# Folding multipurpose ladder

**Who needs it and why**
- Householders and tradespeople who work at several heights and have no room for several ladders.
- One ladder serves as a stepladder, a leaning ladder and a low working platform, then folds for a cupboard or car.

**Use**
- One person with tools, 150 kg (1,500 N) in all, on any rung in any of the three forms.
- Floors may be smooth, so strength must not depend on the feet gripping.
- Indoors, and outdoors in dry weather. Stored dry.
- One person changes its shape alone, without tools or loose parts.

**Targets**
- Leaning ladder: at least 3.2 m long.
- Stepladder: at least 1.5 m high.
- Platform: at most 1.1 m high.
- Folded: at most 1.0 m long, 0.33 m thick and 0.8 m wide, feet included.
- Mass: at most 17 kg.
- No part yields at 1.5 times the rated load.
- Play at any locked joint: at most 0.5° when new.
- Finger force to release a lock: at most 40 N.

**Standards and fixed sizes**
- EN 131-4 applies.
- Rungs 250 to 300 mm apart, evenly spaced over the whole length, joints included.
- At least 280 mm clear between the uprights.
- Legs stand at 65 to 75° to the floor as a stepladder and as a platform.

**Volume**
- 50,000 ladders a year.

**Open**
- Layout, materials, processes and suppliers.

## Design

**The platform sets the strength**

The worst case is the platform on a smooth floor. Its feet stand 2.32 m apart and can slide, so 1,500 N at the middle bends it like a plain beam: 750 N × 1.16 m = 870 Nm, or 435 Nm for each upright with the user central. Leaning at 65°, the same load gives only 750 × 1.79 × cos 65° = 570 Nm, in either direction, as the ladder can lean either way round. Everything in the middle joint is sized for 435 Nm a side.

**Four sections of three rungs**

A 3.2 m ladder in two sections folds to 1.6 m, and in three to at least 1.07 m, both over the limit. Four sections fit, and also give an even stepladder and a platform with two legs.

Two rungs a section give only eight rungs, or 2.4 m at the widest spacing. Four need 1.0 m between joint axes even at the closest, before the joints and feet are added. So each section has three rungs, 280 mm apart, with each joint axis midway between two rungs. The spacing then runs on unbroken.

The axes lie 37 mm off the uprights' centre lines, so folded sections lie side by side with 16 mm between their uprights. The release levers fit in that gap. The outer pairs of joints fold one way and the middle pair the other, in a zigzag.

**Uprights and rungs**

The uprights are 6061-T6 tube, 58 × 25.6 mm, with broad walls of 2.3 mm and narrow ones of 1.5 mm. The worst section is at the inner rivets of the middle joint, 114 mm from its axis: 392 Nm on 3,500 mm³ is 112 MPa, or 168 MPa at 1.5 times the load, against a yield of about 240. A tube only 45 mm deep would reach 249 MPa there, with its rivets as near its edges.

The rivets set the broad walls. If they took the whole moment, they would press on 1.5 mm walls with 350 MPa at 1.5 times the load. On 2.3 mm it is 350 × 1.5 / 2.3 = 228 MPa.

Rungs are 28 mm square tube in 6063-T6, with 299 mm clear between the uprights. The full 1,500 N at the middle of one gives 112 Nm on about 1,130 mm³: 99 MPa, or 149 at 1.5 times the load, against a yield of about 170. All four faces are grooved, since the platform's users stand on other faces than those of the leaning ladder. Welding would soften both alloys beside each joint. Instead, each rung is expanded in square holes, with a bead against the upright's inner face and a flange on its outer face. The square stops it turning.

**A lock without play**

A round pin pushed sideways through both halves of a joint needs clearance in each. With 0.2 mm in both, at a radius of 35 mm, the play is 0.65°, which is too much.

A spring-loaded pawl that moves towards the axle can be a wedge. Its flanks and the notches taper by 4° a side, so it seats without play and can go deeper as the notch wears. What remains in the hinge itself is 0.15 mm in the pawl's slots and 0.1 mm at the bush: 0.25 mm at 44 mm, or 0.33°.

The pawl carries 435 Nm / 44 mm = 9.9 kN. The taper pushes it outward with 9.9 × tan 4° = 0.69 kN. Friction of only 0.04 in notch and slots holds back 0.79 kN, so the spring carries no load.

Each joint has three notches, at 0, 72 and 146° of fold. These give the straight ladder, platform legs at 72° and stepladder legs at 73°. All six hinges are therefore the same.

**Steel hinges in aluminium uprights**

The pawl bears on two notch flanks of about 27 mm² each, at some 183 MPa, or 275 at 1.5 times the load. That is beyond the yield of the uprights' alloy, so the hinge's shells are steel. At the root of the loaded notch the stress is estimated at 540 MPa, or 810 at 1.5 times the load. S355 would yield there, so the steel is 22MnB5, hardened to yield at about 1,000 MPa.

The inner member is two 3 mm shells that meet rim to rim as a hollow disc, 98 mm across. Two 2.5 mm outer shells hold it between them. Both members end in shanks that enter the uprights as far as the first rung, each held by four 5 mm rivets. If the rivets took the whole moment they would carry about 3.5 kN each, but the shank's fit in the tube shares it.

The rivets are solid, so that they swell as they are set and fill their holes. Semi-tubular ones would keep 0.1 mm of clearance in the shank and again in the upright: 0.2 mm at 29 mm from their middle, or 0.4° a shank, and 1.1° in all with the hinge's own 0.33°.

**One person, two locks**

The two hinges of a pair are too far apart for one hand. A rod linking their levers would lie between two rungs and invite a foot. Instead, each hinge holds itself open. A finger lifts the lever, whose fork draws the pawl out by 14 mm, and a sprung claw plate then steps under the fork and props it. The lever then stands out, which also shows that the hinge is released, until the hinge has swung a few degrees and the pawl rides on the disc's rim.

Opening, the fork meets the next claw, pushes the plate back, and the pawl drops into its notch. Folding, the fork rides over the claw, so the user goes about 8° past the wanted angle and opens again.

The pawl spring gives 10 N at rest and 40 N when lifted. With an arm of about 27 mm at the fork and 54 mm at the middle of the finger pad, the finger needs about 20 N plus friction.

**Standing on the floor**

Feet on the uprights alone would stand only 350 mm apart. A 780 mm cross bar under each end section more than doubles that and still passes a 0.8 m doorway. It is 55 × 20 × 1.5 mm tube in 6061-T6. With the user central, a foot load of 830 N, 200 mm from the upright's centre line, gives 166 Nm and about 62 MPa if it acts along the leg, or some 98 MPa with the leg at 65°. With the bolt holes counted, that becomes 108 MPa, or 162 at 1.5 times the load. The rungs' alloy yields at about 170, which is too near, so the bars are in the uprights' alloy.

The bar sits in a seat cut in the upright's end. A slit lets the cheeks close on it as an M6 bolt is tightened, and a spacer round the bolt keeps both tubes from being crushed. The soft TPE feet have round soles, because the legs meet the floor at different angles.

**Making 300,000 hinges a year**

- **Tubes:** extruded, sawn and punched over a mandrel, with round corners in the square openings.
- **Shells and levers:** blanked, pressed, then trimmed and pierced. The inside radii along the shells' edges are at least 0.8 of the sheet. Each inner shell's notches and holes are cut at one stroke, so that both shells bear on the pawl. The shells are then heated and quenched between cooled dies, to limit warping.
- **Claw plate and spring seat:** stamped from 2 mm strip.
- **Pawl:** sintered, pressed along its stem's hole, and hardened.
- **Axle, pins, stem and bush:** cold formed from C10C. Collars and the bush set the spacing, so riveting cannot pinch moving pieces.
- **Feet:** injection moulded with 1° of draft.
- **Protection:** the steel pieces are zinc coated, the hardened ones with zinc flake, since plating could make them brittle. Used and stored dry, they need no more, even beside aluminium. The pawls' ends then get a line of white paint.

Bought parts are M6 × 65 ISO 7380 bolts, ISO 7040 lock nuts, 5 × 35 solid rivets to DIN 660 and 3.2 × 12 blind rivets.

**Order of assembly**

1. Rivet the inner shells together with their stop pins and the ratchet spring inside. Add the claw plate and lever.
2. Join pawl, spring, seat and stem as one cartridge.
3. Close the outer shells over disc and cartridge, rivet the axle and lever pin, and try every notch.
4. Expand the rungs in each pair of uprights.
5. Push in the hinge shanks and rivet them.
6. Rivet the feet to the cross bars and bolt the bars on.

**Check against the brief**

- **Leaning length:** met, 3,575 mm.
- **Stepladder height:** met, 1,749 mm.
- **Platform height:** met, 942 mm to the rungs and about 1,015 mm over the middle hinges' discs.
- **Folded length:** met, 996.5 mm. Cross bars set 5 mm lower on the uprights would miss it by 1.5 mm.
- **Folded thickness and width:** met, 294 mm over the nuts and 790 mm over the feet.
- **Mass:** met, about 15.8 kg. That leaves 1.2 kg for draw-out ends on the cross bars, should they be needed.
- **No yield at 1.5 times the load:** to be tested. With the user central, the sums stay below yield: 168 MPa in the uprights, 228 at their rivet holes and 162 in the cross bars, all against about 240, 149 in the rungs, against about 170, and 540 × 1.5 = 810 MPa at the root of the loaded notch, against about 1,000. The last rests on an estimate, and the shells may warp in hardening. A user 40 mm off centre puts 62% on one side, unless the rungs share it out, and brings the notch to its yield; 70 mm does the same to the upright, and only 9 mm to its rivet holes if the rivets take the whole moment. That sharing must be worked out first, and the inner shells and broad walls thickened if it falls short. Hinges must be proof-loaded in their uprights and cycled before tools are ordered, and the cross bars must be loaded too.
- **Play:** to be tested. The hinge itself has 0.33°, and rivets that fill their holes add none, which leaves 0.17° in hand. A trial must show that they fill the holes in both walls and both shells without denting the upright.
- **Release force:** to be tested. The spring asks for about 27 N at the near edge of the pad, but friction adds to that, and the wedge may stick after a heavy load. If that takes it past 40 N, the taper or the lever must change.
- **One person, no tools or loose parts:** no tools or loose parts are needed; handling by one person is to be tested.
- **Rung spacing, clear width and leg angles:** met, at 280 mm, 299 mm, and 72 and 73°.
- **EN 131-4:** to be tested.

Some weak spots remain. The platform tips under a side push estimated at 220 N, the price of the narrow base; cross bars 70 mm shorter would give only 200 N. A tipping test must show whether their ends must also draw out, which the model doesn't have. The levers have no springs of their own and can flap while the pawls ride on the discs, so a flat lever proves no lock. The pawl itself shows it: its ends stand in the outer shells' slots, each with a white line across its middle. Seated, the line is beside the dimple nearer the axle; on the disc's rim it is 10 mm further out. Leaned steeply, the ladder may touch the wall with its nuts before its feet, so the soles must be made wider from front to back or the nuts capped.

Five tests hold up the ladder's release:

1. Load the hinges in their uprights, cycle them and measure their play.
2. Load the cross bars.
3. Try tipping the platform.
4. Measure the release force, and have one person change the ladder's shape.
5. Test the ladder to EN 131-4.

design.py (build123d, millimetres) builds the pieces and their assembly, and ends with product, the parts list, where each made piece names the folder of its shop programs. Its other words: bodies: what moves as one, the first standing still; joins: how the copies of a body hold; joints: a tree, each at 0 in the pose drawn; stops: copies that meet at the end of a range; followers: pushed along until they touch; springs: their two ends; order: each copy with the way it comes from, and how far; show: about six seconds of the product at work; carries: the load of its use; yearly: how many are made in a year; spec: the ratings, loads, sizes and flows of such a product.

FILE: design.py
"""Folding multipurpose ladder: four sections of three rungs and six locking disc hinges, standing as a stepladder."""
from functools import cache
from math import cos, degrees, radians, sin, tan

from build123d import *


# Sections. X runs along a stile from the hinge's axle, Y across it, Z along the rungs.
PITCH, RUNGS, WIDTH = 280, 3, 350
SECTION = RUNGS * PITCH
RUNG_X = [(k + 0.5) * PITCH for k in range(RUNGS)]
STILE_D, STILE_T, TUBE_R = 58, 25.6, 3
STILE_Z = (WIDTH - STILE_T) / 2
OFFSET, STILE_START, STILE_END = 37, 62, 911  # from the axle to the stile's centre line and to its ends
WALL, BROAD_WALL = 1.5, 2.3  # of all tubes; of the stiles' broad sides, on which the rivets bear
FIT, PLAY, GAP = 0.1, 0.2, 0.4  # of loaded pivots and rivets; of other fits; where cut or pressed faces pass each other
TRIM = 0.1  # a trimmed edge that bears on another piece stands back by what the die leaves on it
RUNG, RUNG_R, FLANGE, BEAD, BEAD_L = 28, 4, 3.5, 1, 8
GROOVES, GROOVE_PITCH, GROOVE_R, GROOVE_DEPTH = 5, 4, 1.5, 0.4
RIVET_D, RIVET_HEAD = 5, (8.8, 3)  # a head is (across, high)
RIVETS = [(x, OFFSET + y) for x in (72, 114) for y in (-20, 20)]
FAR_RIVETS = [(SECTION - x, y) for x, y in RIVETS]

# Base
BAR_L, BAR_H, BAR_T = 780, 55, 20
SEAT_X, SLIT_L, SLIT_W = 875, 33, 4
BAR_X = SEAT_X + BAR_H / 2
BOLT_X, BOLT_HOLE = 898, 6.6  # M6 clearance to ISO 273
BOLT_D, BOLT_L, NUT_H = 6, 65, 7  # the bolt ends flush with its lock nut, so that the legs close parallel
SPACER_D, SPACER_L = 10, STILE_D - 2 * WALL - PLAY - GAP  # short enough for the cheeks to grip the bar first
FOOT_L, FOOT_H, FOOT_W, FOOT_SOCKET, FOOT_DRAFT = 66, 66, 32, 61, 1
FOOT_MOUTH = 1  # wider than the bar, to lead it in
FOOT_TOP_R, FOOT_END_R, SOLE_EDGE_R = 6, 2, 4.5
SOLE_ARC, SOLE_R, SOLE_X, SOLE_TOP = 112, 32, 13, 23  # SOLE_X: the centre of its arc, below the bar's
SOLE_FLOOR, SOLE_RIB, SOLE_WING = 40, (4, 7), [(31.5, 20.5, 2), (37, 14, 10)]  # inside the sole
TREADS, TREAD_ARC, TREAD_R = 4, 54, 1.5  # grooves in the sole
FOOT_RIVET_D, FOOT_RIVET_HEAD, FOOT_RIVET_X, FOOT_RIVET_Z = 3.2, (6.5, 1), 10, -36
FOOT_RIVET_HOLLOW, FOOT_RIVET_BULB = 2, (4.8, 3)  # the bulb is set inside the bar
FOOT_RIVET_Y = FOOT_W / 2 - (FOOT_SOCKET + FOOT_RIVET_Z) * tan(radians(FOOT_DRAFT))

# Hinge, drawn straight. The axle is Z, the outer member points to +X, the inner one to -X. A corner is (x, y, radius).
APEX, PLATFORM = 34, 72  # between the legs of the stepladder; between leg and floor as a platform
FOLDS = (0, PLATFORM, 180 - APEX)  # where it locks
SHEET, DISC_SHEET, STRIP = 2.5, 3, 2  # outer shells; inner shells; lever, ratchet plate and spring seat
FACE = STILE_T / 2 - BROAD_WALL - PLAY
ROOM = FACE - SHEET
FRONT, BACK = (OFFSET + k * (STILE_D / 2 - WALL - PLAY) for k in (-1, 1))
SHANK, FRONT_WALL_X = RUNG_X[0] - (RUNG + GAP) / 2 - TRIM, 92  # a shank goes in until it meets the first rung
EDGE_R, DISC_EDGE_R, SKIRT = 4.5, 5.4, 10  # SKIRT: how far a pressed form runs on past its trimmed edge
TIP_X, TIP_R, TIP_ANGLE = 119, 10, 10  # from here a shank narrows all round, to find the tube's mouth
TIP_END, TIP_DROP = SHANK + SKIRT, (SHANK + SKIRT - TIP_X) * tan(radians(TIP_ANGLE))
TIP = [(TIP_X, FRONT, TIP_R), (TIP_END, FRONT + TIP_DROP, 6), (TIP_END, BACK - TIP_DROP, 6), (TIP_X, BACK, TIP_R)]
DOME_R, DOME_EDGE_R, DOME_END = 44, 8, (-5, -20)
DIMPLES, DIMPLE_R, DIMPLE_DEPTH = [(44, 12), (64, 12)], 4, 0.5  # along and beside the pawl's slot; a seated pawl's white line stands beside the first
NOSE_X, NOSE_Y, NOSE_GAP = 3, 55.5, 1.2  # the backs of the two members meet only after the pawl has dropped
OUTER_BACK = [(STILE_START, BACK, 60), (36, 62, 40), (-63, 37, 5)]
FLAT_Y, RELIEF_Y = OFFSET - STILE_D / 2 + TUBE_R, 13  # the outer shank's front wall and its relief begin past the first rivet
LUG = [(40, -19, 0), (50, -9, 20), (57.5, 3, 5), (60, FLAT_Y, 5), (79, FLAT_Y, 6), (85, RELIEF_Y, 6), (FRONT_WALL_X, RELIEF_Y, 4), (FRONT_WALL_X, 0, 0)]
DISC_R, DISC_FACE, NECK_R, SHOULDER, SHOULDER_R, INNER_BACK = 49, 5, 12, (54, 62), 8, (-42, BACK, 25)
AXLE_HEAD, AXLE_HOLLOW, PIN_HEAD = (14, 2.5), 5, (6, 1.2)
AXLE_D, BUSH_D, PIN_D, PIN_TAIL = 10, 14, 6, 4

# Lock. Sizes along the pawl count from the axle.
PAWL_ANGLE, PAWL_T, PAWL_W, PAWL_R, PAWL_FRONT, PAWL_BACK, STROKE = 34, 8, 22, 0.5, 39, 51, 14
WEDGE_T, WEDGE_ANGLE, WEAR = 9, 4, 1.5  # the pawl's middle, and how much deeper it can go as the notch wears
PAWL_CHAMFER, PAWL_LAND = 0.3, 0.2  # round its back, where the punch presses the powder
NOTCHES = [PAWL_ANGLE - fold for fold in FOLDS]
NOTCH_FLOOR, NOTCH_R, LEAD_IN = 34, (5, 3), (1, 5)  # NOTCH_R: larger under the flank that carries the platform; LEAD_IN: deep and long, where the pawl arrives
SLOT, SLOT_PLAY, SLOT_R, WINDOW, WINDOW_W = (35, PAWL_BACK + STROKE), 0.15, 3, (72, 82), 7
STEM_D, STEM_HEAD, STEM_TIGHT, SPRING_SEAT_W = 5, (7, 1.5), 0.08, 12
STEM = (PAWL_FRONT + PAWL_R, WINDOW[1] + WEAR)
COIL = (PAWL_BACK, WINDOW[1] - STRIP)
PAWL_SPRING = dict(wire=1, outer=9, active_coils=9, free_length=33.5, fitted_length=COIL[1] - COIL[0])
LEVER_PIVOT, LEVER_LIFT, LEVER_PROP = (53, 6), 33.2, 31.6  # lifted to its stop; standing on a claw
LEVER_L, LEVER_W, LEVER_WEB, PAD_X, PAD_W, PAD_R = 68, 2 * ROOM - GAP, 10, (34, 40), 22, 7
RIB_X, RIB_R, RIB_H, PIP_X = (10, 48), 4, 1.5, 59
HEEL_Z = LEVER_PIVOT[1] - OFFSET + STILE_D / 2 + TRIM
HEEL = [(58, LEVER_WEB - STRIP - 0.5, 10), (30, HEEL_Z, 3)]  # lies on the stile and leaves 9.5 for a finger under the open end of the pad
FORK = [(8, HEEL_Z, 3), (5, -7, 5), (-17, -7, 3), (-24, -17.5, 1.5), (-28, -9, 25), (-28.5, -0.5, 1), (-5, 6, 5), (4, 6, 1)]
LEVER_SIDE = [(FORK[-1][0], 2 * LEVER_WEB, 0), (LEVER_L + 1, 2 * LEVER_WEB, 0), (LEVER_L + 1, HEEL[0][1], 0), *HEEL, *FORK]

# Ratchet plate, which props the lifted lever
RATCHET_R, RATCHET_Z = 22, DISC_FACE + GAP
RATCHET_TURN, OVERTRAVEL = 8, 4  # to get under the lifted fork; the other way, as the fork pushes it back
CLAW_R, CLAW_FACE, CLAW_TOP, CLAW_RAMP = 36, 3.6, 18, 38  # its steep face, and the ends of its top and ramp, in degrees from a notch
STOP_R, STOP_ANGLES, STOP_HEAD = 16, (-20, 160), (PIN_D, 2)
STOP_SLOT = 4.5  # for the second stop pin in the left inner shell, along the line between the pins
EAR_ANGLE, EAR_W, EAR_END = -150, 6, -4.5
SPRING_R, SPRING_L, SPRING_WINDOW, SPRING_WINDOW_W = RATCHET_R - STRIP / 2, 13, 25, 7.6
RATCHET_SPRING = dict(wire=0.7, outer=8, active_coils=6, free_length=20, fitted_length=SPRING_L)


def polar(radius, angle):
    return radius * cos(radians(angle)), radius * sin(radians(angle))


def outline(corners):
    """A face from corners (x, y, radius)."""
    with BuildSketch() as face:
        Polygon(*[c[:2] for c in corners], align=None)
        for x, y, radius in corners:
            if radius:
                fillet(face.vertices().sort_by_distance((x, y, 0))[0], radius)
    return face.sketch


def symmetric(side):
    """A face from its corners on the +Y side."""
    return outline([(x, -y, r) for x, y, r in side] + side[::-1])


def span(start, end, width, radius=0):
    """A rectangle from start to end along X."""
    return symmetric([(start, width / 2, radius), (end, width / 2, radius)])


def sleeve(outer, bore, length):
    with BuildPart() as ring:
        Cylinder(outer / 2, length, align=(Align.CENTER, Align.CENTER, Align.MIN))
        Hole(bore / 2)
    return ring.part


def stile(end, rivets):
    with BuildPart() as tube:
        with BuildSketch(Plane.YZ.offset(STILE_START)), Locations((OFFSET, 0)):
            RectangleRounded(STILE_D, STILE_T, TUBE_R)
            RectangleRounded(STILE_D - 2 * WALL, STILE_T - 2 * BROAD_WALL, TUBE_R - WALL, mode=Mode.SUBTRACT)
        extrude(amount=end - STILE_START)
        with BuildSketch(), Locations([(x, OFFSET) for x in RUNG_X]):
            RectangleRounded(RUNG + GAP, RUNG + GAP, RUNG_R + GAP / 2)
        extrude(amount=STILE_T, both=True, mode=Mode.SUBTRACT)
        with Locations(rivets):
            Hole((RIVET_D + FIT) / 2)
    return tube.part


def make_middle_stile():
    return stile(SECTION - STILE_START, RIVETS + FAR_RIVETS)


def make_end_stile():
    """The slit lets the cheeks of the seat close on the stabiliser."""
    with BuildPart() as tube:
        add(stile(STILE_END, RIVETS))
        with BuildSketch(), Locations((SEAT_X, OFFSET)):
            add(span(-TRIM, BAR_H, BAR_T + PLAY, TUBE_R))
            SlotOverall(2 * SLIT_L, SLIT_W)
        extrude(amount=STILE_T, both=True, mode=Mode.SUBTRACT)
        with Locations(Location((BOLT_X, OFFSET), (90, 0, 0))):
            Hole(BOLT_HOLE / 2)
    return tube.part


def rung_section():
    with BuildSketch() as section:
        RectangleRounded(RUNG, RUNG, RUNG_R)
        offset(amount=-WALL, mode=Mode.SUBTRACT)
        across = RUNG + 2 * (GROOVE_R - GROOVE_DEPTH)
        with GridLocations(across, GROOVE_PITCH, 2, GROOVES):
            Circle(GROOVE_R, mode=Mode.SUBTRACT)
        with GridLocations(GROOVE_PITCH, across, GROOVES, 2):
            Circle(GROOVE_R, mode=Mode.SUBTRACT)
    return section.sketch


def make_rung():
    """As set: swelled tight in each stile, with a bead against its inner face and a flange on the outer."""
    with BuildPart() as rung:
        extrude(rung_section(), amount=WIDTH / 2)
        for inset, mode in ((0, Mode.ADD), (WALL, Mode.SUBTRACT)):
            with BuildPart(mode=mode) as bead:
                with BuildSketch(Plane.XY.offset(WIDTH / 2 - STILE_T)):
                    RectangleRounded(RUNG + 2 * (BEAD - inset), RUNG + 2 * (BEAD - inset), RUNG_R + BEAD - inset)
                extrude(amount=-BEAD_L)
                chamfer(bead.edges().filter_by(Plane.XY), BEAD)
                with BuildSketch(Plane.XY.offset(WIDTH / 2)):
                    RectangleRounded(RUNG + GAP - 2 * inset, RUNG + GAP - 2 * inset, RUNG_R + GAP / 2 - inset)
                extrude(amount=-STILE_T - BEAD)
        with BuildSketch(Plane.XY.offset(WIDTH / 2)):
            RectangleRounded(RUNG + 2 * FLANGE, RUNG + 2 * FLANGE, RUNG_R + FLANGE)
            offset(amount=GAP / 2 - FLANGE - WALL, mode=Mode.SUBTRACT)
        extrude(amount=WALL)
        fillet(rung.edges().group_by(Axis.Z)[-1], 1)
        mirror(about=Plane.XY)
    return rung.part


def make_stabiliser():
    with BuildPart() as bar:
        with BuildSketch():
            RectangleRounded(BAR_H, BAR_T, TUBE_R)
            offset(amount=-WALL, mode=Mode.SUBTRACT)
        extrude(amount=BAR_L / 2, both=True)
        with BuildSketch(Plane.XZ):
            with Locations((BOLT_X - BAR_X, STILE_Z)):
                Circle((SPACER_D + PLAY) / 2)
            with Locations((FOOT_RIVET_X, BAR_L / 2 + FOOT_RIVET_Z)):
                Circle((FOOT_RIVET_D + FIT) / 2)
            mirror(about=Plane.XZ)
        extrude(amount=BAR_T, both=True, mode=Mode.SUBTRACT)
    return bar.part


def make_spacer():  # keeps the bolt from crushing stile and stabiliser
    return sleeve(SPACER_D, SPACER_D - 2 * WALL, SPACER_L)


def foot_outside():
    """The bar ends at the origin; X points to the floor."""
    tip = Vector(SOLE_X, 0) + polar(SOLE_R, SOLE_ARC / 2)
    side = [(tip.X, tip.Y), (SOLE_TOP, FOOT_W / 2), (-FOOT_H / 2, FOOT_W / 2)]
    with BuildPart() as foot:
        with BuildSketch(Plane.XY.offset(-FOOT_SOCKET)) as section:
            with BuildLine():
                Polyline(*side, *[(x, -y) for x, y in side[::-1]])
                CenterArc((SOLE_X, 0), SOLE_R, -SOLE_ARC / 2, SOLE_ARC)
            make_face()
            fillet(section.vertices().sort_by(Axis.X)[2:], SOLE_EDGE_R)
            fillet(section.vertices().sort_by(Axis.X)[:2], FOOT_TOP_R)
        extrude(amount=FOOT_L, taper=FOOT_DRAFT)
        fillet(foot.edges().group_by(Axis.Z)[-1], FOOT_END_R)
        with Locations((SOLE_X, 0)), PolarLocations(SOLE_R, TREADS, -TREAD_ARC / 2, TREAD_ARC, endpoint=True):
            Cone(TREAD_R, TREAD_R + 2 * FOOT_L * tan(radians(FOOT_DRAFT)), 2 * FOOT_L, mode=Mode.SUBTRACT)
    return foot.part


def foot_hollow():
    """The socket opens into the hollow sole, where two ribs carry the bar."""
    h, t = (BAR_H + FOOT_MOUTH) / 2, (BAR_T + FOOT_MOUTH) / 2
    rib = [(SOLE_FLOOR, SOLE_RIB[1], 1), (h, SOLE_RIB[1], 1), (h, SOLE_RIB[0], 1), (SOLE_FLOOR, SOLE_RIB[0], 1)]
    with BuildPart() as hollow:
        with BuildSketch(Plane.XY.offset(-FOOT_SOCKET)):
            add(symmetric([(-h, t, TUBE_R), (SOLE_TOP, t, TUBE_R), *SOLE_WING, *rib]))
        extrude(amount=FOOT_SOCKET, taper=FOOT_DRAFT)
    return hollow.part


def make_foot():
    """Its socket narrows inward and is stretched over the bar."""
    with BuildPart() as foot:
        add(foot_outside())
        add(foot_hollow(), mode=Mode.SUBTRACT)
        with Locations(Location((FOOT_RIVET_X, 0, FOOT_RIVET_Z), (90, 0, 0))):
            Hole((FOOT_RIVET_D + FIT) / 2)
    return foot.part


def upper_edge(form):
    """The edge that runs all round the top of a form's upright walls."""
    walls = form.faces().filter_by(lambda f: abs(f.normal_at().Z) < 1e-6)
    return [e for e in walls.edges() if e.bounding_box().min.Z > 0]


def tip_slope(inset):
    """What the tip of a shank loses in height."""
    with BuildPart() as slope:
        with BuildSketch(Plane.XZ):
            add(outline([(STILE_START, FACE, 0), (TIP_X, FACE, TIP_R), (TIP_END, FACE - TIP_DROP, 0),
                         (TIP_END, STILE_T, 0), (STILE_START, STILE_T, 0)]))
            offset(amount=inset, kind=Kind.INTERSECTION)
        extrude(amount=SHANK, both=True)
    return slope.part


def outer_form(inset):
    """The outside of an outer shell before it is trimmed or, set in by the sheet, its inside."""
    base, height = Plane.XY.offset(-SKIRT), SKIRT + FACE - inset
    front = [(OUTER_BACK[-1][0], -BACK, 5), (FRONT_WALL_X - 2, -BACK, 5), (FRONT_WALL_X - 2, FRONT, 0.5)]
    with BuildPart() as form:
        with BuildSketch(base):
            add(outline([*front, *TIP, *OUTER_BACK]))
            offset(amount=-inset)
        extrude(amount=height)
        add(tip_slope(inset), mode=Mode.SUBTRACT)
        fillet(upper_edge(form), EDGE_R - inset)
        with BuildPart(mode=Mode.INTERSECT) as dome:
            with BuildSketch(base) as plan:
                Circle(DOME_R)
                with Locations(DOME_END):
                    RectangleRounded(2 * SHANK, SHANK, SKIRT, align=Align.MIN)
                fillet(plan.vertices().sort_by_distance((0, 0, 0))[:2], 1)
                offset(amount=-inset)
            extrude(amount=height)
            fillet(upper_edge(dome), DOME_EDGE_R - inset)
        with Locations(Location((0, 0, FACE + DIMPLE_R - DIMPLE_DEPTH), (0, 0, PAWL_ANGLE))), Locations(DIMPLES):
            Sphere(DIMPLE_R + inset, mode=Mode.SUBTRACT)
    return form.part


def outer_piercings():
    flank = (PAWL_T + SLOT_PLAY) / 2
    with BuildSketch() as holes:
        Circle((AXLE_D + FIT) / 2)
        with Locations(LEVER_PIVOT):
            Circle((PIN_TAIL + FIT) / 2)
        with Locations(RIVETS):
            Circle((RIVET_D + FIT) / 2)
        with Locations(Rot(0, 0, PAWL_ANGLE)):
            add(symmetric([(SLOT[0], flank, SLOT_R), (SLOT[1], flank, PAWL_R)]))
            add(span(*WINDOW, WINDOW_W + GAP, 0.5))
    return holes.sketch


@cache
def make_outer_shell_right():
    """The rim of its dome guides the inner disc; its walls lie on those of the left shell."""
    with BuildPart() as shell:
        add(outer_form(0))
        add(outer_form(SHEET), mode=Mode.SUBTRACT)
        with BuildSketch(Plane.XY.offset(TRIM)):
            nose, beyond = NOSE_X + NOSE_GAP, BACK + SKIRT
            add(outline([*LUG, (SHANK, 0, 0), (SHANK, beyond, 0), (nose, beyond, 0), (nose, 0, 0)]))
            Circle(DOME_R + 0.5)
        extrude(amount=STILE_T, mode=Mode.INTERSECT)
        Cylinder(DISC_R, 2 * (DISC_FACE + GAP), mode=Mode.SUBTRACT)
        extrude(outer_piercings(), amount=STILE_T, mode=Mode.SUBTRACT)
    return shell.part


def make_outer_shell_left():
    return make_outer_shell_right().mirror(Plane.XY)


def inner_form(inset):
    """The untrimmed form of an inner shell: a low disc, and a shoulder that rises to the shank."""
    with BuildPart() as form:
        with BuildSketch(Plane.XY.offset(-SKIRT)) as plan:
            add(outline([(NOSE_X, FRONT, 0), (NOSE_X, NOSE_Y, 6), INNER_BACK, *[(-x, y, r) for x, y, r in TIP[::-1]]]))
            Circle(DISC_R)
            fillet(plan.vertices().sort_by_distance((-DISC_R, FRONT))[0], NECK_R)
            fillet(plan.vertices().sort_by_distance((NOSE_X, DISC_R))[0], 1.5)
            offset(amount=-inset)
        extrude(amount=SKIRT + FACE - inset)
        with BuildSketch(Plane.XZ):
            add(outline([(0, DISC_FACE, 0), (SHOULDER[0], DISC_FACE, SHOULDER_R), (SHOULDER[1], FACE, SHOULDER_R),
                         (2 * SHANK, FACE, 0), (2 * SHANK, STILE_T, 0), (0, STILE_T, 0)]))
            offset(amount=inset, kind=Kind.INTERSECTION)
            split(bisect_by=Plane.YZ)
        revolve(axis=Axis.Z, mode=Mode.SUBTRACT)
        add(tip_slope(inset), rotation=(0, 0, 180), mode=Mode.SUBTRACT)
        fillet(upper_edge(form), DISC_EDGE_R - inset)
    return form.part


def wedge(x, radius, under=0):
    """A corner on the flank of the pawl's wedge, and so of a notch."""
    return x, WEDGE_T / 2 - under + (x - PAWL_FRONT) * tan(radians(WEDGE_ANGLE)), radius


def notch():
    """Tapered like the pawl, with a round root, and a lead-in from which the arriving pawl is caught by the far flank."""
    x, y, _ = wedge(DISC_R - LEAD_IN[0], 0)
    floor, outside = wedge(NOTCH_FLOOR, NOTCH_R[1]), DISC_R + DISC_SHEET
    return outline([(outside, -y - LEAD_IN[1], 0), (x, -y - LEAD_IN[1], 0), (x, -y, 0), (floor[0], -floor[1], NOTCH_R[0]), floor, wedge(outside, 0)])


def inner_piercings(slotted=False):
    with BuildSketch() as holes:
        Circle((BUSH_D + FIT) / 2)
        for a in STOP_ANGLES:
            with Locations(polar(STOP_R, a)):
                if slotted and a == STOP_ANGLES[1]:
                    SlotOverall(STOP_SLOT, PIN_TAIL + FIT, rotation=a)
                else:
                    Circle((PIN_TAIL + FIT) / 2)
        with Locations([(-x, y) for x, y in RIVETS]):
            Circle((RIVET_D + FIT) / 2)
        with Locations(Rot(0, 0, EAR_ANGLE) * Location((SPRING_R, EAR_W / 2 + SPRING_L), -90)):
            add(span(0, SPRING_WINDOW, SPRING_WINDOW_W, 1))
    return holes.sketch

def make_inner_shell_right(slotted=False):
    """Rim to rim with the left one, it forms a hollow disc. Its notches are cut at one stroke with its holes, so that both shells bear."""
    with BuildPart() as shell:
        add(inner_form(0))
        add(inner_form(DISC_SHEET), mode=Mode.SUBTRACT)
        with BuildSketch(Plane.XY.offset(TRIM)):
            Rectangle(2 * SHANK, 2 * SHANK)
            add(inner_piercings(slotted), mode=Mode.SUBTRACT)
            with Locations([Rot(0, 0, a) for a in NOTCHES]):
                add(notch(), mode=Mode.SUBTRACT)
        extrude(amount=STILE_T, mode=Mode.INTERSECT)
    return shell.part


def make_inner_shell_left():
    """One stop pin places it; the other stands in a slot, which keeps the notches in line and takes up the scatter of the pins' distance."""
    return make_inner_shell_right(slotted=True).mirror(Plane.XY)


def ratchet_face():
    """The flat of the ratchet plate, without its ear."""
    with BuildSketch() as claw:
        with BuildLine():
            top = CenterArc((0, 0), CLAW_R, CLAW_FACE, CLAW_TOP - CLAW_FACE)
            Polyline(top @ 1, polar(RATCHET_R - 1, CLAW_RAMP), polar(RATCHET_R - 1, CLAW_FACE), top @ 0)
        make_face()
        fillet(claw.vertices().sort_by_distance(top @ 1)[0], 5)
        fillet(claw.vertices().sort_by_distance(top @ 0)[0], 0.5)
    with BuildSketch() as face:
        Circle(RATCHET_R)
        with Locations([Rot(0, 0, a) for a in NOTCHES]):
            add(claw.sketch)
        with Locations(Rot(0, 0, EAR_ANGLE)):
            add(span(RATCHET_R - 2.5 * STRIP, RATCHET_R + STRIP, EAR_W + 2 * STRIP, 1), mode=Mode.SUBTRACT)
        for a in STOP_ANGLES:
            SlotArc(Edge.make_circle(STOP_R, start_angle=a - OVERTRAVEL, end_angle=a + RATCHET_TURN), PIN_D + PLAY, mode=Mode.SUBTRACT)
        Circle((BUSH_D + PLAY) / 2, mode=Mode.SUBTRACT)
    return face.sketch

def make_ratchet_plate():  # on the disc, under the dome
    """When the lever is lifted, a claw springs under its fork and props it, so that it stands out while the pawl is out.
    Folding, the fork rides over the claws; opening, it meets the steep face of the next, turns the plate back, and the pawl drops."""
    root, under, top = RATCHET_R - 3 * STRIP, RATCHET_Z, RATCHET_Z + STRIP
    with BuildPart() as plate:
        with BuildSketch(Plane.XY.offset(RATCHET_Z)):
            add(ratchet_face())
        extrude(amount=STRIP)
        with BuildSketch(Plane.XZ.rotated((0, 0, EAR_ANGLE))):
            add(outline([(root, under, 0), (RATCHET_R - STRIP, under, STRIP), (RATCHET_R - STRIP, EAR_END, 0),
                         (RATCHET_R, EAR_END, 0), (RATCHET_R, top, 2 * STRIP), (root, top, 0)]))
        extrude(amount=EAR_W / 2, both=True)
    return plate.part


def make_pawl(under=0):
    """Its parallel ends slide in the slots. Its middle, whose shoulders keep it central, wedges in a notch without play;
    the flanks are so flat that friction of 0.04 keeps the load from pushing it out."""
    edge = PAWL_BACK - PAWL_CHAMFER
    with BuildPart() as pawl:
        extrude(symmetric([(PAWL_FRONT, PAWL_T / 2, PAWL_R), (edge, PAWL_T / 2, 0)]), amount=PAWL_W / 2, both=True)
        extrude(symmetric([wedge(PAWL_FRONT, PAWL_R, under), wedge(edge, 0, under)]), amount=ROOM - GAP / 2, both=True)
        with BuildSketch(Plane.YZ.offset(edge)):
            project(pawl.faces().sort_by(Axis.X)[-1])
            offset(amount=-PAWL_LAND, kind=Kind.INTERSECTION)
        extrude(amount=PAWL_CHAMFER, taper=45)
        with Locations(Plane.YZ.offset(PAWL_BACK)):
            Hole(STEM_D / 2)
    return pawl.part


def make_pawl_stem():  # knurled into the pawl; its head keeps spring and seat on, as one cartridge
    with BuildPart() as stem:
        with BuildSketch(Plane.XZ):
            shank, rim, top = (STEM_D + STEM_TIGHT) / 2, STEM_HEAD[0] / 2, STEM[1] + STEM_HEAD[1]
            add(outline([(0, STEM[0], 0), (shank, STEM[0], 0.5), (shank, STEM[1], 0), (rim, STEM[1], 0), (rim, top, 0.5), (0, top, 0)]))
        revolve(axis=Axis.Z)
    return stem.part


def make_spring_seat():  # behind the pawl's spring, with its tabs in the outer shells' windows
    with BuildPart() as seat:
        with BuildSketch() as plan:
            Rectangle(2 * ROOM - GAP, SPRING_SEAT_W)
            Rectangle(2 * FACE - GAP, WINDOW_W - 1)
            fillet(plan.vertices(), 0.5)
        extrude(amount=STRIP)
        Hole((STEM_D + GAP) / 2)
    return seat.part


def coil(wire, outer, fitted_length, **_):  # a compression spring, drawn as a tube of its fitted length
    return sleeve(outer, outer - 2 * wire, fitted_length)


def make_pawl_spring():
    return coil(**PAWL_SPRING)


def make_ratchet_spring():
    return coil(**RATCHET_SPRING)


def lever_form(inset):
    """The untrimmed form of the lever, whose pivot is Y: a ribbed channel that widens to a finger pad."""
    reach, rib = 4 * SKIRT, Plane.XY.offset(LEVER_WEB + RIB_H - RIB_R)
    with BuildPart() as form:
        with BuildSketch(Plane.XY.offset(-reach)):
            add(symmetric([(-reach, LEVER_W / 2, 5), (PAD_X[0], LEVER_W / 2, 4), (PAD_X[1], PAD_W / 2, 6), (LEVER_L + SKIRT, PAD_W / 2, 5)]))
            offset(amount=-inset)
        extrude(amount=reach + LEVER_WEB - inset)
        fillet(upper_edge(form), 2 * STRIP - inset)
        with BuildSketch(rib):
            SlotCenterPoint((sum(RIB_X) / 2, 0), (RIB_X[1], 0), 2 * (RIB_R - inset))
            with Locations((PIP_X, 0)):
                Circle(RIB_R - inset)
            split(bisect_by=Plane.XZ)
        revolve(axis=Axis(rib.origin, rib.x_dir))
    return form.part


def make_lever():
    """The sides of the channel run on as the fork that straddles the disc: its toe lifts the pawl, its nose meets the claws."""
    with BuildPart() as lever:
        add(lever_form(0))
        add(lever_form(STRIP), mode=Mode.SUBTRACT)
        with BuildSketch(Plane.XZ):
            add(outline(LEVER_SIDE))
            Circle((PIN_D + FIT) / 2, mode=Mode.SUBTRACT)
        extrude(amount=PAD_W, both=True, mode=Mode.INTERSECT)
        extrude(span(-LEVER_L, LEVER_L, PAD_W + STRIP, PAD_R), amount=LEVER_L, both=True, mode=Mode.INTERSECT)
    return lever.part


def riveted(d, grip, head, collar=0, hollow=0, crown=0.8):  # a closing head is drawn as large as the first
    """A pin as set, about its middle: a head at each end, and a spacing collar or a hollow tail if it has one."""
    with BuildPart() as pin:
        with BuildSketch(Plane.XZ):
            with Locations((0, grip / 2), (0, -grip / 2)):
                RectangleRounded(head[0], 2 * head[1], crown * head[1])
            Rectangle(head[0], grip, mode=Mode.SUBTRACT)
            Rectangle(d, grip)
            if collar:
                Rectangle(PIN_D, collar)
            if hollow:
                with Locations((0, grip / 2 + head[1])):
                    Circle(hollow / 2, mode=Mode.SUBTRACT)
            split(bisect_by=Plane.YZ)
        revolve(axis=Axis.Z)
    return pin.part


def make_axle():
    """Like the other solid pins, it swells as it is set and fills its holes."""
    return riveted(AXLE_D + FIT, 2 * FACE, AXLE_HEAD, hollow=AXLE_HOLLOW)


def make_bush():  # carries the inner member and spaces the outer shells, so that the axle does not pinch it
    return sleeve(BUSH_D, AXLE_D + FIT, 2 * ROOM)


def make_lever_pin():
    return riveted(PIN_TAIL + FIT, 2 * FACE, PIN_HEAD, collar=2 * ROOM)


def make_stop_pin():  # joins the inner shells; its flat head stops the ratchet plate
    return riveted(PIN_TAIL + FIT, 2 * DISC_FACE, STOP_HEAD, collar=2 * (DISC_FACE - DISC_SHEET), crown=0.2)


def make_shank_rivet():  # DIN 660, solid, so that it fills its holes and leaves the shank no play
    return riveted(RIVET_D + FIT, STILE_T, RIVET_HEAD)


def make_foot_rivet():
    """ISO 15977 3.2 x 12, as set through one wall of the foot and of the bar; Z counts from the bar's middle."""
    bore, shank, rim, bulb = FOOT_RIVET_HOLLOW / 2, FOOT_RIVET_D / 2, FOOT_RIVET_HEAD[0] / 2, FOOT_RIVET_BULB[0] / 2
    inside, outside = BAR_T / 2 - WALL, FOOT_RIVET_Y
    end, top = inside - FOOT_RIVET_BULB[1], outside + FOOT_RIVET_HEAD[1]
    with BuildPart() as rivet:
        with BuildSketch(Plane.XZ):
            add(outline([(bore, end, 0), (bulb, end, 1), (bulb, inside, 0), (shank, inside, 0), (shank, outside, 0),
                         (rim, outside, 0), (rim, top, 0.8), (bore, top, 0)]))
        revolve(axis=Axis.Z)
    return rivet.part


def make_bolt():
    """ISO 7380 M6"""
    with BuildPart() as bolt:
        with BuildSketch(Plane.XZ):
            with BuildLine():
                side = Polyline((2.1, 3.3), (0, 3.3), (0, -BOLT_L), (BOLT_D / 2, -BOLT_L), (BOLT_D / 2, 0), (5.25, 0), (5.25, 0.5))
                RadiusArc(side @ 0, side @ 1, 6)
            make_face()
        revolve(axis=Axis.Z)
        with BuildSketch(Plane.XY.offset(1)):
            RegularPolygon(2, 6, major_radius=False)
        extrude(amount=3, mode=Mode.SUBTRACT)
    return bolt.part


def make_nut():
    """ISO 7040 M6"""
    with BuildPart() as nut:
        with BuildSketch():
            RegularPolygon(5, 6, major_radius=False)
        extrude(amount=5.2)
        add(sleeve(9.4, BOLT_D, NUT_H))
        Hole(BOLT_D / 2)
    return nut.part


# Where the sections stand, each from its upper axle, and where the members of the hinges stand.
LEAN = APEX / 2
HEIGHT = (SECTION + BAR_X + SOLE_X) * cos(radians(LEAN)) - OFFSET * sin(radians(LEAN)) + SOLE_R
MIDDLES = [Pos(0, 0, HEIGHT) * Rot(0, 0, a) * Rot(90, 0, LEAN - 90) for a in (180, 0)]
ENDS = [m * Pos(SECTION, 2 * OFFSET) * Rot(180, 0, 0) for m in MIDDLES]
SECTIONS = {"front end": ENDS[0], "front middle": MIDDLES[0], "rear middle": MIDDLES[1], "rear end": ENDS[1]}
SIDES = [Pos(0, y, 0) for y in (-STILE_Z, STILE_Z)]
PAIRS = [  # a pair of hinges: its name, the sections of its outer and its inner members, and how far it is folded
    ("front knee", "front end", "front middle", FOLDS[0]),
    ("apex", "rear middle", "front middle", FOLDS[2]),
    ("rear knee", "rear end", "rear middle", FOLDS[0]),
]
OUTERS = [side * SECTIONS[outer] for _, outer, _, _ in PAIRS for side in SIDES]
INNERS = [side * SECTIONS[outer] * Rot(0, 0, fold) for _, outer, _, fold in PAIRS for side in SIDES]
BARS = [e * Pos(BAR_X, OFFSET) for e in ENDS]
FEET = [b * Rot(a, 0, 0) * Pos(0, 0, BAR_L / 2) for b in BARS for a in (0, 180)]
BOLTS = [side * e * Location((BOLT_X, OFFSET), (-90, 0, 0)) for e in ENDS for side in SIDES]
SHANK_RIVETS = [member * Pos(k * x, y) for o, i in zip(OUTERS, INNERS) for member, k in ((o, 1), (i, -1)) for x, y in RIVETS]
ALONG_PAWL = Rot(0, 0, PAWL_ANGLE) * Rot(0, 90, 0)
ALONG_SPRING = Rot(0, 0, EAR_ANGLE) * Location((SPRING_R, EAR_W / 2), (-90, 0, 0))

if __name__ == "__main__":
    end_stile, middle_stile, rung = make_end_stile(), make_middle_stile(), make_rung()
    stabiliser, foot, foot_rivet = make_stabiliser(), make_foot(), make_foot_rivet()
    spacer, bolt, nut = make_spacer(), make_bolt(), make_nut()
    outer_right, outer_left = make_outer_shell_right(), make_outer_shell_left()
    inner_right, inner_left = make_inner_shell_right(), make_inner_shell_left()
    axle, bush, lever, lever_pin, shank_rivet = make_axle(), make_bush(), make_lever(), make_lever_pin(), make_shank_rivet()
    pawl, pawl_stem, pawl_spring, spring_seat = make_pawl(), make_pawl_stem(), make_pawl_spring(), make_spring_seat()
    ratchet_plate, ratchet_spring, stop_pin = make_ratchet_plate(), make_ratchet_spring(), make_stop_pin()
    assembly = Compound(children=[
        *[side * e * end_stile for e in ENDS for side in SIDES],  # End stile
        *[side * m * middle_stile for m in MIDDLES for side in SIDES],  # Middle stile
        *[s * Pos(x, OFFSET) * rung for s in SECTIONS.values() for x in RUNG_X],  # Rung
        *[b * stabiliser for b in BARS],  # Stabiliser
        *[f * foot for f in FEET],  # Foot
        *[f * Location((FOOT_RIVET_X, 0, FOOT_RIVET_Z), (a, 0, 0)) * foot_rivet for f in FEET for a in (90, -90)],  # Foot rivet
        *[b * Pos(0, 0, -SPACER_L / 2) * spacer for b in BOLTS],  # Spacer
        *[b * Location((0, 0, -STILE_D / 2), (180, 0, 0)) * bolt for b in BOLTS],  # Bolt
        *[b * Pos(0, 0, STILE_D / 2) * nut for b in BOLTS],  # Nut
        *[o * outer_right for o in OUTERS],  # Outer shell right
        *[o * outer_left for o in OUTERS],  # Outer shell left
        *[i * inner_right for i in INNERS],  # Inner shell right
        *[i * inner_left for i in INNERS],  # Inner shell left
        *[o * axle for o in OUTERS],  # Axle
        *[o * Pos(0, 0, -ROOM) * bush for o in OUTERS],  # Bush
        *[o * Pos(LEVER_PIVOT) * Rot(90, 0, 0) * lever for o in OUTERS],  # Lever
        *[o * Pos(LEVER_PIVOT) * lever_pin for o in OUTERS],  # Lever pin
        *[o * Rot(0, 0, PAWL_ANGLE) * pawl for o in OUTERS],  # Pawl
        *[o * ALONG_PAWL * pawl_stem for o in OUTERS],  # Pawl stem
        *[o * ALONG_PAWL * Pos(0, 0, COIL[0]) * pawl_spring for o in OUTERS],  # Pawl spring
        *[o * ALONG_PAWL * Pos(0, 0, COIL[1]) * spring_seat for o in OUTERS],  # Spring seat
        *[i * ratchet_plate for i in INNERS],  # Ratchet plate
        *[i * ALONG_SPRING * ratchet_spring for i in INNERS],  # Ratchet spring
        *[i * Pos(polar(STOP_R, a)) * stop_pin for i in INNERS for a in STOP_ANGLES],  # Stop pin
        *[place * shank_rivet for place in SHANK_RIVETS],  # Shank rivet
    ])


def copies(name, group, count=1):
    """The names of one group of so many copies; groups count from 0."""
    return [f"{name}-{group * count + k + 1}" for k in range(count)]


def point(place, *at):
    return list((place * Pos(*at)).position)


def way(place, towards):
    return list((place * Pos(towards)).position - place.position)


def put(names, place, towards, travel=50):
    return {"put": names, "from": way(place, towards), "travel": travel}


def each(joint, hinges, value):
    return {f"{joint} {n}": value for n in hinges}


ZINC = "zinc steel"
MADE = [
    ("aluminium 6061-T6", "aluminium", ["End stile", "Middle stile", "Stabiliser"]),
    ("aluminium 6063-T6", "aluminium", ["Rung", "Spacer"]),
    ("TPE", "#1f3585 plastic", ["Foot"]),
    ("hardened boron steel 22MnB5", ZINC, ["Outer shell right", "Outer shell left", "Inner shell right", "Inner shell left"]),
    ("structural steel S355", ZINC, ["Lever", "Ratchet plate"]),
    ("steel DC01", ZINC, ["Spring seat"]),
    ("cold-heading steel C10C", ZINC, ["Axle", "Bush", "Lever pin", "Stop pin", "Pawl stem"]),
    ("sintered steel", ZINC, ["Pawl"]),
    ("spring steel", ZINC, ["Pawl spring", "Ratchet spring"]),
]
pieces = {name: {"folder": name.lower().replace(" ", "_"), "material": material, "finish": finish}
          for material, finish, names in MADE for name in names}
pieces |= {
    "Shank rivet": {"bought": "round head rivet DIN 660 5 x 35", "material": "steel", "finish": ZINC},
    "Foot rivet": {"bought": "blind rivet ISO 15977 3.2 x 12", "material": "aluminium", "finish": "aluminium"},
    "Bolt": {"bought": "ISO7380 M6x65", "finish": ZINC},
    "Nut": {"bought": "ISO7040 M6"},
}
for name in ("Rung", "Axle", "Lever pin", "Stop pin", "Shank rivet", "Foot rivet"):
    pieces[name]["set"] = True

X, Y, Z = Vector(1, 0, 0), Vector(0, 1, 0), Vector(0, 0, 1)
OPENED = -1.4  # just past straight, the backs of a hinge's members meet
CLOSED = {  # how far each pair folds, and what meets there
    "front knee": (181.1, ["End stile-1", "Middle stile-1"]),
    "apex": (180 + degrees((2 * (OFFSET - NUT_H) - STILE_D) / (SECTION + BOLT_X)), ["Bolt-1", "Bolt-3"]),  # and their flush nuts
    "rear knee": (181.1, ["End stile-3", "Middle stile-3"]),
}
STILES = {f"{leg} {kind.lower()}": copies(f"{kind} stile", k, 2) for k, leg in enumerate(("front", "rear")) for kind in ("End", "Middle")}
bodies, joins, joints, stops, followers, springs, order = {}, [], [], [], [], [], []

# The four sections
for k, (name, place) in enumerate(SECTIONS.items()):
    rungs = copies("Rung", k, RUNGS)
    bodies[name] = STILES[name] + rungs
    joins += [[r, tube, "stake"] for r in rungs for tube in STILES[name]]
    order.append({"group": name, "steps": [{"put": STILES[name]}, put(rungs, place, Z, WIDTH + RUNG)]})

# The six hinges
for k, (o, i) in enumerate(zip(OUTERS, INNERS)):
    _, outer, inner, _ = PAIRS[k // 2]
    n, along = k + 1, o * ALONG_PAWL
    c = {name: f"{name}-{n}" for name in pieces}
    outers, inners = ([c[f"{member} shell {hand}"] for hand in ("left", "right")] for member in ("Outer", "Inner"))
    stop_pins = copies("Stop pin", k, len(STOP_ANGLES))
    bodies[outer] += outers + [c[p] for p in ("Axle", "Bush", "Lever pin", "Pawl spring", "Spring seat")]
    bodies[inner] += inners + stop_pins + [c["Ratchet spring"]]
    bodies |= {f"lever {n}": [c["Lever"]], f"pawl {n}": [c["Pawl"], c["Pawl stem"]], f"ratchet {n}": [c["Ratchet plate"]]}
    joins += [[c[pin], shell, "stake"] for pin in ("Axle", "Lever pin") for shell in outers]
    joins += [[pin, shell, "stake"] for pin in stop_pins for shell in inners] + [[c["Pawl stem"], c["Pawl"], "press"]]
    joints += [
        {"name": f"ratchet {n}", "type": "hinge", "on": inner, "moves": f"ratchet {n}", "at": point(i), "axis": way(i, -Z),
         "range": [-OVERTRAVEL, RATCHET_TURN], "after": {f"lever {n}": LEVER_LIFT}},
        {"name": f"lever {n}", "type": "hinge", "on": outer, "moves": f"lever {n}", "at": point(o, *LEVER_PIVOT), "axis": way(o, -Z),
         "range": [0, LEVER_LIFT], "holds_by": "hand"},
        {"name": f"pawl {n}", "type": "slide", "on": outer, "moves": f"pawl {n}", "at": point(along, 0, 0, PAWL_FRONT), "axis": way(along, Z),
         "range": [0, STROKE]}]
    followers += [
        {"joint": f"ratchet {n}", "between": [c["Ratchet plate"], c["Lever"]], "toward": 1},
        {"joint": f"lever {n}", "between": [c["Lever"], c["Ratchet plate"]], "toward": -1},
        {"joint": f"pawl {n}", "between": [c["Pawl"], inners[0], c["Lever"]], "toward": -1}]
    stops += [
        {"joint": f"lever {n}", "at": 0, "between": [c["Lever"], STILES[outer][k % 2]]},
        {"joint": f"pawl {n}", "at": 0, "between": [c["Pawl"], inners[0]]},
        {"joint": f"pawl {n}", "at": STROKE, "between": [c["Pawl"], outers[0]]},
        *[{"joint": f"ratchet {n}", "at": at, "between": [c["Ratchet plate"], stop_pins[0]]} for at in (-OVERTRAVEL, RATCHET_TURN)]]
    springs += [
        {"copy": c["Pawl spring"], "from": [outer, point(along, 0, 0, COIL[1])], "to": [f"pawl {n}", point(along, 0, 0, COIL[0])]},
        {"copy": c["Ratchet spring"], "from": [inner, point(i * ALONG_SPRING, 0, 0, SPRING_L)], "to": [f"ratchet {n}", point(i * ALONG_SPRING)]}]
    order.append({"group": f"lock {n}", "steps": [
        {"put": [c["Pawl stem"]]}, *[put([c[p]], along, -Z) for p in ("Spring seat", "Pawl spring", "Pawl")]]})
    order.append({"group": f"disc {n}", "steps": [
        {"put": inners[:1]}, put(stop_pins, i, Z), *[put([c[p]], i, Z) for p in ("Ratchet spring", "Inner shell right", "Ratchet plate")],
        put([c["Lever"]], o, Vector(polar(1, -PAWL_ANGLE)))]})
    order.append({"group": f"hinge {n}", "steps": [
        {"put": [c["Axle"]]},
        *[put([p], o, Z) for p in (outers[0], c["Bush"], f"@disc {n}", c["Lever pin"], f"@lock {n}", outers[1])]]})

# Section by section, the shanks go into the stiles and are riveted
order.append({"put": ["@front end"]})
for pair, (name, outer, inner, fold) in enumerate(PAIRS):
    on, moves = list(SECTIONS)[pair:pair + 2]
    near, far = hinges = (2 * pair + 1, 2 * pair + 2)
    closed, meeting = CLOSED[name]
    shanks = {outer: SECTIONS[outer], inner: SECTIONS[outer] * Rot(0, 0, 180 + fold)}
    # both pawls hold, in both inner shells; released, they ride on the rims and relock at FOLDS as the hinge opens
    joints.append({"name": name, "type": "hinge", "on": on, "moves": moves, "at": point(SECTIONS[outer]),
                   "axis": way(SECTIONS[outer], Z if on == outer else -Z), "range": [OPENED - fold, closed - fold],
                   "after": each("pawl", hinges, STROKE), "lifted": True, "holds_by": [f"Pawl-{near}", f"Inner shell left-{near}"]})
    stops += [{"joint": name, "at": OPENED - fold, "between": [f"Inner shell left-{near}", f"Outer shell left-{near}"]},
              {"joint": name, "at": closed - fold, "between": meeting}]
    for body, groups, towards in ((on, [f"@hinge {n}" for n in hinges], -X), (moves, [f"@{moves}"], X)):
        order.append(put(groups, shanks[body], towards, SHANK))
        for n, tube in zip(hinges, STILES[body]):
            rivets = copies("Shank rivet", 2 * (n - 1) + (body == inner), len(RIVETS))
            bodies[body] += rivets
            joins += [[r, tube, "stake"] for r in rivets]
            order.append(put(rivets, shanks[body], -Z))

# Stabilisers and feet
for k, name in enumerate(("front end", "rear end")):
    e, bar = ENDS[k], copies("Stabiliser", k)
    feet, spacers, bolts, nuts = (copies(p, k, 2) for p in ("Foot", "Spacer", "Bolt", "Nut"))
    rivets = copies("Foot rivet", k, 4)
    bodies[name] += bar + feet + rivets + spacers + bolts + nuts
    joins += [[f, bar[0], "press"] for f in feet] + [[r, bar[0], "stake"] for r in rivets]
    order += [
        {"group": f"{name} base", "steps": [
            {"put": bar}, put(feet[:1], e, Z, FOOT_L), put(feet[1:], e, -Z, FOOT_L),
            put(rivets[::3], e, -Y), put(rivets[1:3], e, Y), put(spacers, e, -Y)]},
        put([f"@{name} base"], e, X), put(bolts, e, -Y, BOLT_L), put(nuts, e, Y)]

TOP, ALL = (3, 4), range(1, 7)

product = {
    "name": "Folding multipurpose ladder", "yearly": 50000,
    "pieces": pieces, "bodies": bodies, "joins": joins, "joints": joints, "stops": stops,
    "followers": followers, "springs": springs, "order": order,
    "carries": [{"on": ["Rung-6"], "newtons": 1500}],
    "spec": {
        "size": [None, None, 1800], "grams": 15800,
        "work": [{"drive": "lever 3", "by": "finger", "out": "pawl 3", "travel": STROKE}],
        # 150 kg at the middle of the platform, whose feet can slide; a hand that pulls a lever against its stop
        "loads": [{"joint": "apex", "newton_metres": 870}, {"joint": "lever 3", "newtons": 150}],
    },
    "show": [
        {"move": each("lever", TOP, LEVER_LIFT), "seconds": 0.4},
        {"move": {"apex": 2 * RATCHET_TURN - FOLDS[2]} | each("lever", TOP, LEVER_PROP), "seconds": 1.5},
        {"move": each("lever", TOP, 0), "seconds": 0.2},
        {"move": {"apex": -FOLDS[2]}, "seconds": 0.6},
        {"move": each("lever", ALL, LEVER_LIFT), "seconds": 0.4},
        {"move": each("lever", ALL, LEVER_PROP), "seconds": 0.2},
        {"move": {name: FOLDS[2] + RATCHET_TURN - fold for name, _, _, fold in PAIRS}, "seconds": 2.2, "steady": True},
        {"move": {name: CLOSED[name][0] - fold for name, _, _, fold in PAIRS} | each("lever", ALL, 0), "seconds": 0.5, "steady": True},
    ],
}
